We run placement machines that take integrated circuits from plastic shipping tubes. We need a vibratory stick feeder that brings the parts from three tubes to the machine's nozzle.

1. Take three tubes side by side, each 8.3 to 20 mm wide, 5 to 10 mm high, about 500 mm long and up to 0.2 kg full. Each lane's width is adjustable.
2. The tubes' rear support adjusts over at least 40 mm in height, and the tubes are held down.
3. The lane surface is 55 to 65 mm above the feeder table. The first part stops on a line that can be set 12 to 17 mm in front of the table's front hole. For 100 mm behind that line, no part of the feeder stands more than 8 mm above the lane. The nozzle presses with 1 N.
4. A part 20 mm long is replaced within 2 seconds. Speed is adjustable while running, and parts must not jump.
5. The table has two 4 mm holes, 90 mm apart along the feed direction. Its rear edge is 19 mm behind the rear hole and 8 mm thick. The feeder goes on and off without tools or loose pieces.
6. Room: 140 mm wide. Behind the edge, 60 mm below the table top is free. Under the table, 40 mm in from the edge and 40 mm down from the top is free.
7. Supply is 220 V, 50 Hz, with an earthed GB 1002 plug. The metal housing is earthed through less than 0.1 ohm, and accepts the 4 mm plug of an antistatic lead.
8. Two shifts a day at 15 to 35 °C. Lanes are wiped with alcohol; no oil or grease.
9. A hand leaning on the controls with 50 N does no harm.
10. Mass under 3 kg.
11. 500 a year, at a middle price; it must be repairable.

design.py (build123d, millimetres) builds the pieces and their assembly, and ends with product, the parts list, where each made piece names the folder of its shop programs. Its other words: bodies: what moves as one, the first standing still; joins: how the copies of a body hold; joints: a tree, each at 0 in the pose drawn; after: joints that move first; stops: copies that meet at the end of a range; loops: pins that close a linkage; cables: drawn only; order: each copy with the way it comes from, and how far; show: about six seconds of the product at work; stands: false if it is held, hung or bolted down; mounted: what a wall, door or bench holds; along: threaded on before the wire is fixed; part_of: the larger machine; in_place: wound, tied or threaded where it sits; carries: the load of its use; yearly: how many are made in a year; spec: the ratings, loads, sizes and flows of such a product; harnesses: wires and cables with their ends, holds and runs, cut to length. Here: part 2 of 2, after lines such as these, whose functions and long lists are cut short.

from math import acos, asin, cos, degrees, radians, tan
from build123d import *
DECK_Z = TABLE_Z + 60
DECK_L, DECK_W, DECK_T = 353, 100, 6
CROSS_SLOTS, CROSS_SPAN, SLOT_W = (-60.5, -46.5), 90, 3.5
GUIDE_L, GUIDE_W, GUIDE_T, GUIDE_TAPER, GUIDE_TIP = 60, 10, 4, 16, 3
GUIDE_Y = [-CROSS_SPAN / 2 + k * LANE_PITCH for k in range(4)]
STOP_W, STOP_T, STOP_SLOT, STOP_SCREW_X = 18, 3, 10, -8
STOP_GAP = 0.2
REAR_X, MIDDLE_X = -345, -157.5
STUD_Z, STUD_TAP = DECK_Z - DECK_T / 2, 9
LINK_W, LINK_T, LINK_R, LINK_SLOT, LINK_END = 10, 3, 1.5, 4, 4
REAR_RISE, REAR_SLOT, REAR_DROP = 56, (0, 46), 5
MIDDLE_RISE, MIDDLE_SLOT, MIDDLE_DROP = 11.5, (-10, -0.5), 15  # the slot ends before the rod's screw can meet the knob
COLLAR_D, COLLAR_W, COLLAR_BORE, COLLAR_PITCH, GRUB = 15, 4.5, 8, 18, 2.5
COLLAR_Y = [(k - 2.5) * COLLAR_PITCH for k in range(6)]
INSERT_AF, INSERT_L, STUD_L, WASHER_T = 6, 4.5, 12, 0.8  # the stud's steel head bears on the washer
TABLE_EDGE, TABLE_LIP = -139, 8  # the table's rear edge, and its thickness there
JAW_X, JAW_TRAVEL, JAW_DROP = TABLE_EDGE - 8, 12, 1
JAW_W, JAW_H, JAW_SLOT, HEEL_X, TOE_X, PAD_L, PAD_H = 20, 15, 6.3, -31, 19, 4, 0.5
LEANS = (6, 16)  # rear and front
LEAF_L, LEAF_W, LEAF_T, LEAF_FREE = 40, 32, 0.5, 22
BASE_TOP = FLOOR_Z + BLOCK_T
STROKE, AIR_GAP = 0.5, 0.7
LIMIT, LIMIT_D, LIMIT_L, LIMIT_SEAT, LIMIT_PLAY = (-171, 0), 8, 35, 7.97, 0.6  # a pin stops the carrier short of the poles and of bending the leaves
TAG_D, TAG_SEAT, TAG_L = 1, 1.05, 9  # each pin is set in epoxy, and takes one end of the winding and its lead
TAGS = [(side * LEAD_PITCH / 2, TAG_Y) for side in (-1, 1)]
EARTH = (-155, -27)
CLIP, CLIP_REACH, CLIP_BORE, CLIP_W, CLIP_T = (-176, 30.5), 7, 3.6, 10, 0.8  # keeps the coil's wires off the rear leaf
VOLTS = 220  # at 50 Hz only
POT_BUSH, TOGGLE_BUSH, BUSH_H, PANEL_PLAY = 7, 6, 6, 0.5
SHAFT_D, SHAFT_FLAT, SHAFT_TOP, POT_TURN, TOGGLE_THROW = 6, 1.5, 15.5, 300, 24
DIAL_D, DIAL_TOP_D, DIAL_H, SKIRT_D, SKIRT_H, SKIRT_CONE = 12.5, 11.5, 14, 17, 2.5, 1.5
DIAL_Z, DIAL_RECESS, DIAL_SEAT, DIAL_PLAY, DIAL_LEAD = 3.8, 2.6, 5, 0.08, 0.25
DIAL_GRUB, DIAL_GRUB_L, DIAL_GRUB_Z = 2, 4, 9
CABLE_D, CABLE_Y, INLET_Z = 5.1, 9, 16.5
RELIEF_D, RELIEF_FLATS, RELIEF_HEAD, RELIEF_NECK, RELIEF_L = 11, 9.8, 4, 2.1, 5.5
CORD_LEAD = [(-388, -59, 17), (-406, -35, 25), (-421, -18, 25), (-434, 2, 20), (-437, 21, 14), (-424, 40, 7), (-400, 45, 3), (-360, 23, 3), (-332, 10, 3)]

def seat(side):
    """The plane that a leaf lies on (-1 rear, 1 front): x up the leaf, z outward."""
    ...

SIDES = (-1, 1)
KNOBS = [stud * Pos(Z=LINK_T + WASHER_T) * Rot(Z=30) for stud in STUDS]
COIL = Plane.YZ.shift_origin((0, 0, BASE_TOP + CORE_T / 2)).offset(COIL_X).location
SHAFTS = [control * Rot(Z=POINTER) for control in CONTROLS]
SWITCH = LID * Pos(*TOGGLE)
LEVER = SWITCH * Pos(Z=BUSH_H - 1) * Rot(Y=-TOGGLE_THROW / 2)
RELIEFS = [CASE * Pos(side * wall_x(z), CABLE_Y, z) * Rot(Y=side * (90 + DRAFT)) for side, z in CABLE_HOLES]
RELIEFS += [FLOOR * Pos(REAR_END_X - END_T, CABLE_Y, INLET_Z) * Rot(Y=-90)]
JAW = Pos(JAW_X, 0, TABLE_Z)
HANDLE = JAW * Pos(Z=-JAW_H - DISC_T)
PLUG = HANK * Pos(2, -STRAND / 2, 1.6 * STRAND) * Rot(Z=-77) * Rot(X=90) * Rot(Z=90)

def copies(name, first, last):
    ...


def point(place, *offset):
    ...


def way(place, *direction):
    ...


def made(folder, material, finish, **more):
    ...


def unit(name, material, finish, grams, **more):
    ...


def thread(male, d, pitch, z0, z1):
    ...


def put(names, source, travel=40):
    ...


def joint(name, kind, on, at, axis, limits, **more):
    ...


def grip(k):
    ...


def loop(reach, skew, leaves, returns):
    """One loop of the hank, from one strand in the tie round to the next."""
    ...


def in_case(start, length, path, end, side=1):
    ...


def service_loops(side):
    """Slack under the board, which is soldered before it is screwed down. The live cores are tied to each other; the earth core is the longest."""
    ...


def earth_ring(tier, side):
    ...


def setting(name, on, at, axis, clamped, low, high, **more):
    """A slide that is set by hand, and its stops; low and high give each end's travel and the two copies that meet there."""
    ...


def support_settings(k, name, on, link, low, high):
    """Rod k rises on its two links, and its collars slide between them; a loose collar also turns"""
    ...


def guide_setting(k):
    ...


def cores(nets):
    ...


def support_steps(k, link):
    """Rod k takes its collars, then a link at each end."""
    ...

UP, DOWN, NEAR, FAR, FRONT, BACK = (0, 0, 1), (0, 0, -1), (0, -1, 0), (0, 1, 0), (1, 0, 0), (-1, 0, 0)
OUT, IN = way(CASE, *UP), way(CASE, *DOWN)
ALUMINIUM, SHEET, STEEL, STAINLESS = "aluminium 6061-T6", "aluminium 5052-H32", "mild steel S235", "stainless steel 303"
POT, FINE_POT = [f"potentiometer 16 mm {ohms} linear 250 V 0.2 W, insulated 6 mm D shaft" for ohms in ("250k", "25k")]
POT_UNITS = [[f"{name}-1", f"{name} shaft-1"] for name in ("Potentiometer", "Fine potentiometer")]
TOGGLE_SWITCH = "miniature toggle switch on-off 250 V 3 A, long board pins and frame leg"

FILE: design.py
THUMB_SCREW = f"thumb screw M3x{STUD_L} with hexagonal nylon knob, steel bearing face and locking patch"
MAINS, DRIVE = ("L", "N", "PE"), ("L_ON", "COIL", "PE")
LEAD_WAY, EARTH_WAY = [[-163, 20, 77], [-159, 9, 84]], [[-160, 30, 74], [-149, 26, 73], [-150, 14, 73], [-161, 6, 73], [-159, -5, 73]]  # behind the core
CORD_WAY = [*loop(88, 8, (-1, 1), (1, 0)), *loop(-90, 22, (1, 0), (-1, 0)), *loop(97, 0, (-1, 0), (1, 1)), *loop(-72, 22, (1, 1), (1, 2)),
            *loop(76, 15, (1, 2), (-1, 2)), *CORD_LEAD]
SLOT_PLAY, LINK_PLAY, JAW_PLAY = (SLOT_W - 3) / 2, (LINK_SLOT - 3) / 2, (JAW_SLOT - 6) / 2
LEAF_ARM = LEAF_FREE * 5 / 6
LIMIT_SWING, SWING = [degrees(reach / cos(radians(LEANS[0])) / LEAF_ARM) for reach in (LIMIT_PLAY, STROKE / 2)]
FRONT_SWING = degrees(LIMIT_PLAY / cos(radians(LEANS[1])) / LEAF_ARM)

LOWEST_ROD = (COLLAR_D + DECK_T) / 2
TUCKED, FOLDED = -204, 90 - degrees(asin(LOWEST_ROD / REAR_RISE))  # the rear rod swung under the deck, and onto it
TIPPED = degrees(acos(LOWEST_ROD / MIDDLE_RISE))  # the middle rod swung onto the deck
SETTINGS = [
    *support_settings(1, "rear support", "rear swing", "Upright", (LOWEST_ROD - REAR_RISE, "Collar-1", "Deck-1"), (LINK_PLAY, "Upright-1", "Stud-1")),
    *support_settings(2, "hold-down", "middle swing", "Link", (-LINK_PLAY - MIDDLE_SLOT[1], "Link-1", "Stud-3"), (LINK_PLAY - MIDDLE_SLOT[0], "Link-1", "Stud-3")),
    *[guide_setting(k) for k in range(1, 5)],
    setting("end stop", "deck", (STOP_SCREW_X, 0, DECK_Z), FRONT, ["Stop screw-1", "End stop-1"], (-STOP_GAP, "End stop-1", "Guide-2"),
            ((STOP_W + STOP_SLOT) / 2 + STOP_SCREW_X + SLOT_PLAY, "End stop-1", "Stop screw-1")),
    setting("jaw", "frame", point(JAW, 0, 0, -TABLE_LIP), FRONT, ["Jaw washer-1", "Jaw-1"], (-JAW_TRAVEL - JAW_PLAY, "Jaw-1", "Jaw screw-1"),
            (JAW_PLAY, "Jaw-1", "Shoulder screw-1"), after={"clamp lever": 180}),
]
THREADLOCKED = {  # medium-strength threadlocker, which a key undoes
    "Base-1": [*copies("Foot screw", 1, 4), *copies("Core screw", 1, 2), *copies("Leaf screw", 1, 4), "Clip screw-1"],
    "Carrier-1": [*copies("Leaf screw", 5, 8), *copies("Deck screw", 1, 3), *copies("Armature screw", 1, 2)],
    "Foot-1": ["Jaw screw-1", "Shoulder screw-1"], "Rod-1": copies("Rod screw", 1, 2), "Rod-2": copies("Rod screw", 3, 4),
}
TUBE_W = 15.6
GUIDE_SHIFTS = [(k - 1.5) * (TUBE_W + GUIDE_W) - y for k, y in enumerate(GUIDE_Y)]
COLLAR_SHIFTS = [(k // 2 - 1) * (TUBE_W + GUIDE_W) + SIDES[k % 2] * (TUBE_W + COLLAR_W) / 2 - y for k, y in enumerate(COLLAR_Y)]

product = {
    "name": "Three-lane vibratory stick feeder",
    "yearly": 500,
    "part_of": "pick-and-place machine",
    "stands": False,
    "mounted": ["Foot-1"],
    "pieces": {
        "Deck": made("deck", ALUMINIUM, "aluminium"),
        "Guide": made("guide", ALUMINIUM, "#454744 anodised aluminium"),
        "End stop": made("end_stop", ALUMINIUM, "aluminium"),
        "Upright": made("upright", "aluminium 7075-T6", "aluminium"),
        "Link": made("link", SHEET, "aluminium"),
        "Rod": made("rod", STAINLESS, "stainless steel"),
        "Collar": made("collar", STAINLESS, "stainless steel"),
        "Body": made("body", "aluminium 6063-T6", "aluminium"),
        "Front plate": made("front_plate", SHEET, "aluminium"),
        "Rear plate": made("rear_plate", SHEET, "aluminium"),
        "Foot": made("foot", ALUMINIUM, "aluminium"),
        "Jaw": made("jaw", "steel C45", "zinc steel"),
        "Clamp lever": made("clamp_lever", STEEL, "zinc steel"),
        "Base": made("base", ALUMINIUM, "aluminium"),
        "Carrier": made("carrier", ALUMINIUM, "aluminium"),
        "Leaf spring": made("leaf", "stainless spring steel 301", "stainless steel", flexible=True),
        "Clamp bar": made("clamp_bar", STEEL, "zinc steel"),
        "Core": made("core", "electrical steel M400-50A", "steel"),
        "Bobbin": made("bobbin", "PA6-GF30 V0", "white plastic"),
        "Coil": made("coil", "copper winding", "copper"),
        "Armature": made("armature", "electrical steel M400-50A", "steel"),
        "Spacer": made("spacer", ALUMINIUM, "aluminium"),
        "Tail": made("tail", SHEET, "aluminium"),
        "Case": made("case", "ABS V0", "black plastic"),
        "Lid": made("lid", "ABS V0", "black plastic"),
        "Panel": made("panel", "ABS", "light grey plastic"),
        "Board": made("board", "FR4", "green plastic"),
        "Locating pin": {"bought": "ISO2338 4x16"},
        "Stop pin": {"bought": f"ISO2338 {LIMIT_D}x{LIMIT_L}"},
        "Jaw washer": unit("conical spring washer DIN 6796 M6", "spring steel", "blackened steel", 1.4),
        "Jaw screw": {"bought": "ISO7380 M6x35"},
        "Shoulder screw": unit("shoulder screw ISO 7379 6x10, M5", "steel", "blackened steel", 6, threads=thread(True, 5, 0.8, 0, -9.5)),
        "Foot screw": {"bought": "ISO4762 M4x16"},
        "Tail screw": {"bought": "ISO7380 M4x16"},
        "Body screw": {"bought": "ISO7380 M4x12"},
        "Lock nut": {"bought": "ISO10511 M4"},
        "Wire clip": unit("nylon P-clip for a 3.5 mm bundle, M4 hole", "PA6", "white plastic", 0.4),
        "Clip screw": {"bought": "ISO7045 M4x8"},
        "Earth washer": unit("serrated lock washer DIN 6798 M4", "spring steel", "zinc steel", 0.2),
        "Earth screw": {"bought": "ISO7045 M4x8"},
        "Earth stud": {"bought": "ISO7045 M4x20"},
        "Earth nut": {"bought": "ISO4032 M4"},
        "Coil tape": unit("polyester insulating tape, class F, three layers", "polyester film", "yellow plastic", 0.7, flexible=True),
        "Terminal pin": unit("tinned solder terminal pin 1 x 9", "brass", "nickel", 0.06),
        "Core washer": {"bought": "ISO7089 M3"},
        "Core screw": {"bought": "ISO4762 M3x20"},
        "Leaf screw": {"bought": "ISO4762 M3x10"},
        "Armature screw": {"bought": "ISO4762 M3x30"},
        "Deck screw": unit("countersunk cross-recess screw DIN 965 M4x14", "steel", "zinc steel", 1.4, threads=thread(True, 4, 0.7, -2, -14)),
        "Guide screw": {"bought": "ISO7380 M3x12", "finish": "stainless steel"},
        "Guide nut": {"bought": "ISO10511 M3"},
        "Stop screw": {"bought": "ISO7380 M3x8 with nylon locking patch", "finish": "stainless steel"},
        "Knob washer": unit("large washer DIN 9021 M3", "stainless steel 304", "stainless steel", 0.35),
        "Clamp knob": unit(THUMB_SCREW, "PA6-GF30", "black plastic", 1.6),
        "Stud": unit(THUMB_SCREW, "steel", "zinc steel", 1.7, threads=thread(True, 3, 0.5, 0, -STUD_L)),
        "Rod screw": {"bought": "ISO4762 M3x8", "finish": "stainless steel"},
        "Set screw": {"bought": "ISO4026 M2.5x3 with nylon locking patch", "finish": "blackened steel"},
        "Dial": unit("skirted control knob 17 mm for a 6 mm D shaft, set screw fixing", "ABS", "black plastic", 1.5,
                     threads=[{"male": False, "d": DIAL_GRUB, "pitch": 0.4, "from": [-DIAL_TOP_D / 2, 0, DIAL_GRUB_Z], "to": [-SHAFT_FLAT - DIAL_LEAD, 0, DIAL_GRUB_Z]}]),
        "Dial screw": {"bought": "ISO4026 M2x4", "finish": "blackened steel"},
        "Case screw": {"bought": "TAPPING 2.9x13"},
        "Board screw": {"bought": "TAPPING 2.9x9.5"},
        "Lid screw": unit("countersunk tapping screw DIN 7982 2.9x9.5", "steel", "zinc steel", 0.4, threads=thread(True, 2.9, -1.1, -1.5, -9.5)),
        "Potentiometer": unit(POT, "PA6-GF30 V0", "dark grey plastic", 6, threads=thread(True, POT_BUSH, 0.75, 0, BUSH_H)),
        "Potentiometer shaft": unit(POT, "PA6-GF30 V0", "black plastic", 1),
        "Fine potentiometer": unit(FINE_POT, "PA6-GF30 V0", "dark grey plastic", 6, threads=thread(True, POT_BUSH, 0.75, 0, BUSH_H)),
        "Fine potentiometer shaft": unit(FINE_POT, "PA6-GF30 V0", "black plastic", 1),
        "Potentiometer nut": unit("panel nut M7x0.75", "brass", "nickel", 0.8, threads=thread(False, POT_BUSH, 0.75, 0, 2)),
        "Switch": unit(TOGGLE_SWITCH, "PA6-GF30 V0", "nickel", 4, threads=thread(True, TOGGLE_BUSH, 0.75, 0, BUSH_H)),  # frame and bush are metal
        "Switch lever": unit(TOGGLE_SWITCH, "brass", "chrome", 0.7),
        "Switch nut": unit("panel nut M6x0.75", "brass", "nickel", 0.5, threads=thread(False, TOGGLE_BUSH, 0.75, 0, 2)),
        "Strain relief": unit("snap-in strain relief bushing for 5 mm cord, 11 x 9.8 double-D hole", "PA6", "black plastic", 0.9),
        "Plug": unit("moulded mains plug GB 1002 (type I), earthed, 250 V 10 A", "PVC", "black plastic", 25),
        "Twist tie": unit("twist tie, PVC-covered wire", "PVC", "black plastic", 0.3, flexible=True),
    },
    "bodies": {
        "frame": ["Body-1"],
        "rear leaf": ["Leaf spring-1"],
        "front leaf": ["Leaf spring-2"],
        "deck": ["Deck-1", "Carrier-1", "Spacer-1", "Armature-1", *copies("Armature screw", 1, 2), *copies("Clamp bar", 3, 4),
                  *copies("Leaf screw", 5, 8), *copies("Deck screw", 1, 3), *copies("Stop screw", 1, 2)],
        "middle swing": copies("Knob washer", 3, 4),
        "rear swing": copies("Knob washer", 1, 2),
        "rear support": ["Rod-1", *copies("Upright", 1, 2), *copies("Rod screw", 1, 2)],
        "hold-down": ["Rod-2", *copies("Link", 1, 2), *copies("Rod screw", 3, 4)],
        **{f"collar {k}": [f"Collar-{k}", f"Set screw-{k}"] for k in range(1, 13)},
        **{f"guide {k}": [f"Guide-{k}", *copies("Guide nut", 2 * k - 1, 2 * k), *copies("Guide screw", 2 * k - 1, 2 * k)] for k in range(1, 5)},
        **{f"knob {k}": [f"Clamp knob-{k}", f"Stud-{k}"] for k in range(1, 5)},
        **{f"dial {k}": [f"Dial-{k}", f"Dial screw-{k}", shaft] for k, (_, shaft) in enumerate(POT_UNITS, 1)},
        "end stop": ["End stop-1"],
        "power": ["Switch lever-1"],
        "jaw": ["Jaw-1"],
        "clamp lever": ["Clamp lever-1"],
    },
    "joins": [
        *[[f"Locating pin-{k}", "Foot-1", "press"] for k in (1, 2)],
        ["Stop pin-1", "Base-1", "press"],
        *[[pin, "Bobbin-1", "glue"] for pin in copies("Terminal pin", 1, 2)],  # epoxy
        ["Coil-1", "Bobbin-1", "glue"], ["Coil tape-1", "Coil-1", "glue"], ["Bobbin-1", "Core-1", "glue"],  # impregnating varnish
        *[[screw, host, "glue"] for host, screws in THREADLOCKED.items() for screw in screws],
        *[[control, "Board-1", "solder"] for control in ("Potentiometer-1", "Fine potentiometer-1", "Switch-1")],
        ["Strain relief-1", "Case-1", "snap"], ["Strain relief-2", "Case-1", "snap"], ["Strain relief-3", "Rear plate-1", "snap"],
    ],
    "joints": [
        *[joint(name, "hinge", "frame", point(seat(side), -LEAF_ARM / 2, 0, LEAF_T / 2), FAR, [-swing, swing], flexes=f"Leaf spring-{k}")
          for k, side, name, swing in ((1, -1, "rear leaf", LIMIT_SWING), (2, 1, "front leaf", FRONT_SWING))],
        joint("deck", "hinge", "rear leaf", point(seat(-1), LEAF_ARM / 2, 0, LEAF_T / 2), NEAR, [-FRONT_SWING, FRONT_SWING], flexes="Leaf spring-1"),
        *[joint(f"knob {k + 1}", "screw", "deck", point(knob), way(knob, *UP), [0, 720 * (STUD_L - LINK_T - WASHER_T)], pitch=0.5, comes_out=True)
          for k, knob in enumerate(KNOBS)],
        # Uprights and links swing and slide on the same studs, and the knobs clamp both moves against the deck's edges
        joint("rear swing", "hinge", "deck", (REAR_X, 0, STUD_Z), FAR, [TUCKED, FOLDED],
              holds_by=["Knob washer-1", "Clamp knob-1"], after={"knob 1": 180, "knob 2": 180}),
        joint("middle swing", "hinge", "deck", (MIDDLE_X, 0, STUD_Z), FAR, [-TIPPED, TIPPED],
              holds_by=["Knob washer-3", "Clamp knob-3"], after={"knob 3": 180, "knob 4": 180}),
        joint("clamp lever", "screw", "frame", point(HANDLE), DOWN, [0, 360 * JAW_DROP], pitch=1),
        *[slide for slide, _ in SETTINGS],  # the screws of collars, guides and stop are slackened first
        *[joint(f"dial {k}", "hinge", "frame", point(SHAFTS[k - 1]), IN, [0, POT_TURN], holds_by=pot) for k, pot in enumerate(POT_UNITS, 1)],
        joint("power", "hinge", "frame", point(LEVER), FAR, [0, TOGGLE_THROW], holds_by=["Switch-1", "Switch lever-1"]),
    ],
    "stops": [
        *[{"joint": "rear leaf", "at": side * LIMIT_SWING, "between": ["Carrier-1", "Stop pin-1"]} for side in SIDES],
        *[{"joint": "middle swing", "at": side * TIPPED, "between": ["Collar-7", "Deck-1"]} for side in SIDES],
        {"joint": "clamp lever", "at": 360 * JAW_DROP, "between": ["Clamp lever-1", "Jaw screw-1"]},
        {"joint": "rear swing", "at": TUCKED, "between": ["Collar-3", "Dial-1"]},
        {"joint": "rear swing", "at": FOLDED, "between": ["Collar-1", "Deck-1"]},
        *[stop for _, stops in SETTINGS for stop in stops],
    ],
    "loops": [{"between": ["front leaf", "deck"], "at": point(seat(1), LEAF_ARM / 2, 0, LEAF_T / 2), "axis": FAR}],
    "harnesses": [
        {"name": "Mains cord", "after": "Plug-1",
         "ends": {"plug": {"on": "Plug-1", "by": "mould", "at": point(PLUG), "out": way(PLUG, *DOWN)},
                  "strip": {"by": "strip", "at": point(RELIEFS[0], 0, 0, -RELIEF_L - 2), "along": way(RELIEFS[0], *DOWN)},
                  "board": {"board": "Board-1", "ref": "J1", "out": IN}, "pe": earth_ring(1, -1)},
         "holds": {"relief": grip(1)},
         "runs": [{"via": ["plug", 0, *CORD_WAY, "relief"], "dressed": True}, ["relief", 6.5, "strip"], *service_loops(-1)],
         "cables": [{"kind": "3x0.5 black mains cable", "d": CABLE_D, "from": "plug", "to": "strip", "cores": cores(MAINS)}],
         "wires": [[net, f"strip.{k}", "pe.1" if net == "PE" else f"board.{k}", f"0.5 mm2 {colour}", amps]
                   for net, k, _, colour, amps in cores(MAINS)]},
        {"name": "Coil cable", "after": "Earth screw-1",
         "ends": {"board": {"board": "Board-1", "ref": "J2", "out": IN}, "pe": earth_ring(2, 1), "switch": {"board": "Board-1", "ref": "J3", "out": IN},
                  "strip": {"by": "strip", "at": point(RELIEFS[1], 0, 0, -RELIEF_L - 2), "along": way(RELIEFS[1], *UP)},
                  "fan": {"by": "strip", "at": point(RELIEFS[2], 0, 0, -RELIEF_L - 2), "along": FRONT},
                  **{f"coil {k}": {"on": f"Terminal pin-{k}", "by": "solder", "at": point(COIL, *at, -TAG_L), "out": BACK} for k, at in enumerate(TAGS, 1)},
                  "earth": {"on": "Earth screw-1", "by": "ring M4", "at": (*EARTH, BASE_TOP), "out": FAR, "row": UP}},
         "holds": {"outlet": grip(2), "inlet": grip(3),
                   "clip": {"by": "Wire clip-1", "at": point(Pos(*CLIP, BASE_TOP), 0, -CLIP_REACH, CLIP_BORE / 2 + CLIP_T), "along": FRONT}},
         "runs": [*service_loops(1), ["strip", 6.5, "outlet", 31, "inlet", 6.5, "fan", 31, "clip"],
                  ["clip", 50, *LEAD_WAY, "coil 1"], ["clip", 44, *LEAD_WAY, "coil 2"], ["clip", 80, *EARTH_WAY, "earth"],
                  in_case("pe", 70, [(16, -20, 13), (15, -11, 18), (5, -1, 9), (-4, 5, 10)], "switch")],
         "cables": [{"kind": "3x0.5 black mains cable", "d": CABLE_D, "from": "strip", "to": "fan", "cores": cores(DRIVE)}],
         "wires": [[net, *ends, f"0.5 mm2 {colour}", amps] for net, k, _, colour, amps in cores(DRIVE)
                   for ends in (("pe.1" if net == "PE" else f"board.{k}", f"strip.{k}"), (f"fan.{k}", "earth.1" if net == "PE" else f"coil {k}.1"))]
                  + [["PE", "pe.1", "switch.1", "0.5 mm2 green-yellow", 0]]},
    ],
    "order": [
        {"put": ["Foot-1"]}, put(copies("Locating pin", 1, 2), DOWN), put(["Body-1"], UP),
        {"group": "magnet", "steps": [{"put": ["Bobbin-1"]}, put(copies("Terminal pin", 1, 2), BACK), {"put": ["Coil-1"], "in_place": "wound"},
                                      {"put": ["Coil tape-1"], "in_place": "wound"}, put(["Core-1"], BACK)]},
        {"group": "carrier", "steps": [{"put": ["Carrier-1"]}, put(["Spacer-1"], DOWN), put(["Armature-1"], DOWN), put(copies("Armature screw", 1, 2), DOWN)]},
        {"group": "drive", "steps": [
            {"put": ["Base-1"]}, put(["Stop pin-1"], UP), put(["@magnet"], UP),
            put(copies("Core washer", 1, 2), UP), put(copies("Core screw", 1, 2), UP), put(["@carrier"], UP),
            *[put(names, way(seat(side), *UP)) for k, side in enumerate(SIDES, 1) for names in (
                [f"Leaf spring-{k}"], [f"Clamp bar-{k}", f"Clamp bar-{k + 2}"],
                copies("Leaf screw", 2 * k - 1, 2 * k) + copies("Leaf screw", 2 * k + 3, 2 * k + 4))]]},
        put(["@drive"], UP, 60), put(copies("Foot screw", 1, 4), DOWN),
        put(["Front plate-1", "Rear plate-1"], UP, 60), put(["Tail-1"], DOWN),
        put(copies("Earth washer", 6, 11), DOWN), put(copies("Tail screw", 1, 4) + copies("Body screw", 1, 2), DOWN),
        put(copies("Earth washer", 12, 17), UP, 60), put(copies("Lock nut", 1, 6), UP, 60),
        put(["Earth washer-2"], IN), put(["Earth stud-1"], IN), put(["Earth washer-3"], OUT, 20), put(["Earth nut-1"], OUT, 20),
        put(["Case-1"], OUT, 60), put(copies("Case screw", 1, 4), IN),
        *[put([f"Strain relief-{k}"], way(relief, *UP), 8) for k, relief in enumerate(RELIEFS, 1)],  # each goes in closed round its cable
        put(["Plug-1"], UP),  # the plug comes moulded on its cord
        put(["Earth washer-4"], OUT), put(["Earth nut-2"], OUT),
        put(["Wire clip-1", "Earth washer-1"], UP), put(["Clip screw-1"], UP), put(["Earth screw-1"], UP),
        put(["Earth washer-5"], OUT), put(["Earth nut-3"], OUT),
        {"group": "board", "steps": [{"put": ["Board-1"]}, *[put(pot, OUT) for pot in POT_UNITS], put(["Switch-1", "Switch lever-1"], OUT)]},
        put(["@board"], OUT), put(copies("Board screw", 1, 2), OUT),
        put(["Lid-1"], OUT), put(copies("Lid screw", 1, 4), OUT), put(["Panel-1"], OUT),
        put(copies("Potentiometer nut", 1, 2), OUT), {"put": ["Switch nut-1"], "path": [way(SWITCH, 0, 0, 3), way(LEVER, 0, 0, 15)]},
        put(copies("Dial", 1, 2), OUT), put(copies("Dial screw", 1, 2), way(SHAFTS[0], *BACK), 8),
        {"group": "deck", "steps": [{"put": ["Deck-1"]}, put(copies("Guide", 1, 4), UP), put(copies("Guide nut", 1, 8), DOWN),
                                    put(copies("Guide screw", 1, 8), UP), put(["End stop-1"], UP), put(copies("Stop screw", 1, 2), UP)]},
        put(["@deck"], UP), put(copies("Deck screw", 1, 3), UP),
        {"group": "rear support", "steps": support_steps(1, "Upright")}, put(["@rear support"], UP),
        {"group": "hold-down", "steps": support_steps(2, "Link")}, put(["@hold-down"], UP),
        *[put(names, way(knob, *UP)) for k, knob in enumerate(KNOBS, 1) for names in ([f"Knob washer-{k}"], [f"Clamp knob-{k}", f"Stud-{k}"])],
        put(["Jaw-1"], DOWN), put(["Shoulder screw-1"], DOWN),
        {"group": "clamp", "steps": [{"put": ["Jaw screw-1"]}, put(["Clamp lever-1"], UP), put(["Jaw washer-1"], UP)]}, put(["@clamp"], DOWN),
        {"put": ["Twist tie-1"], "in_place": "tied"},
    ],
    "spec": {
        "volts": VOLTS, "watts": 3, "grams": 2100, "range_c": [15, 35],
        "mates": [["Foot-1", "feeder table"], ["Guide-2", "IC shipping tube"]],
    },
    "carries": [  # three full tubes, sprung under the hold-down, and the nozzle's touch
        {"on": ["Rod-1"], "newtons": 8}, {"on": ["Rod-2"], "newtons": 15, "way": UP}, {"on": ["Deck-1"], "newtons": 14}],
    "show": [
        {"move": {"knob 1": 180, "knob 2": 180, "knob 3": 180, "knob 4": 180}, "seconds": 0.5},
        {"move": {"rear support": -25, "hold-down": 3}, "seconds": 1},
        {"move": {"knob 1": 0, "knob 2": 0, "knob 3": 0, "knob 4": 0}, "seconds": 0.5},
        {"move": {**{f"guide {k}": shift for k, shift in enumerate(GUIDE_SHIFTS, 1)}, "end stop": 2,
                  **{f"collar {k + rod}": shift for k, shift in enumerate(COLLAR_SHIFTS, 1) for rod in (0, 6)}}, "seconds": 1},
        {"move": {"power": TOGGLE_THROW, "dial 1": 200, "dial 2": 150}, "seconds": 0.6},
        *[{"move": {"rear leaf": side * SWING}, "seconds": 0.12} for _ in range(10) for side in SIDES],
    ],
}
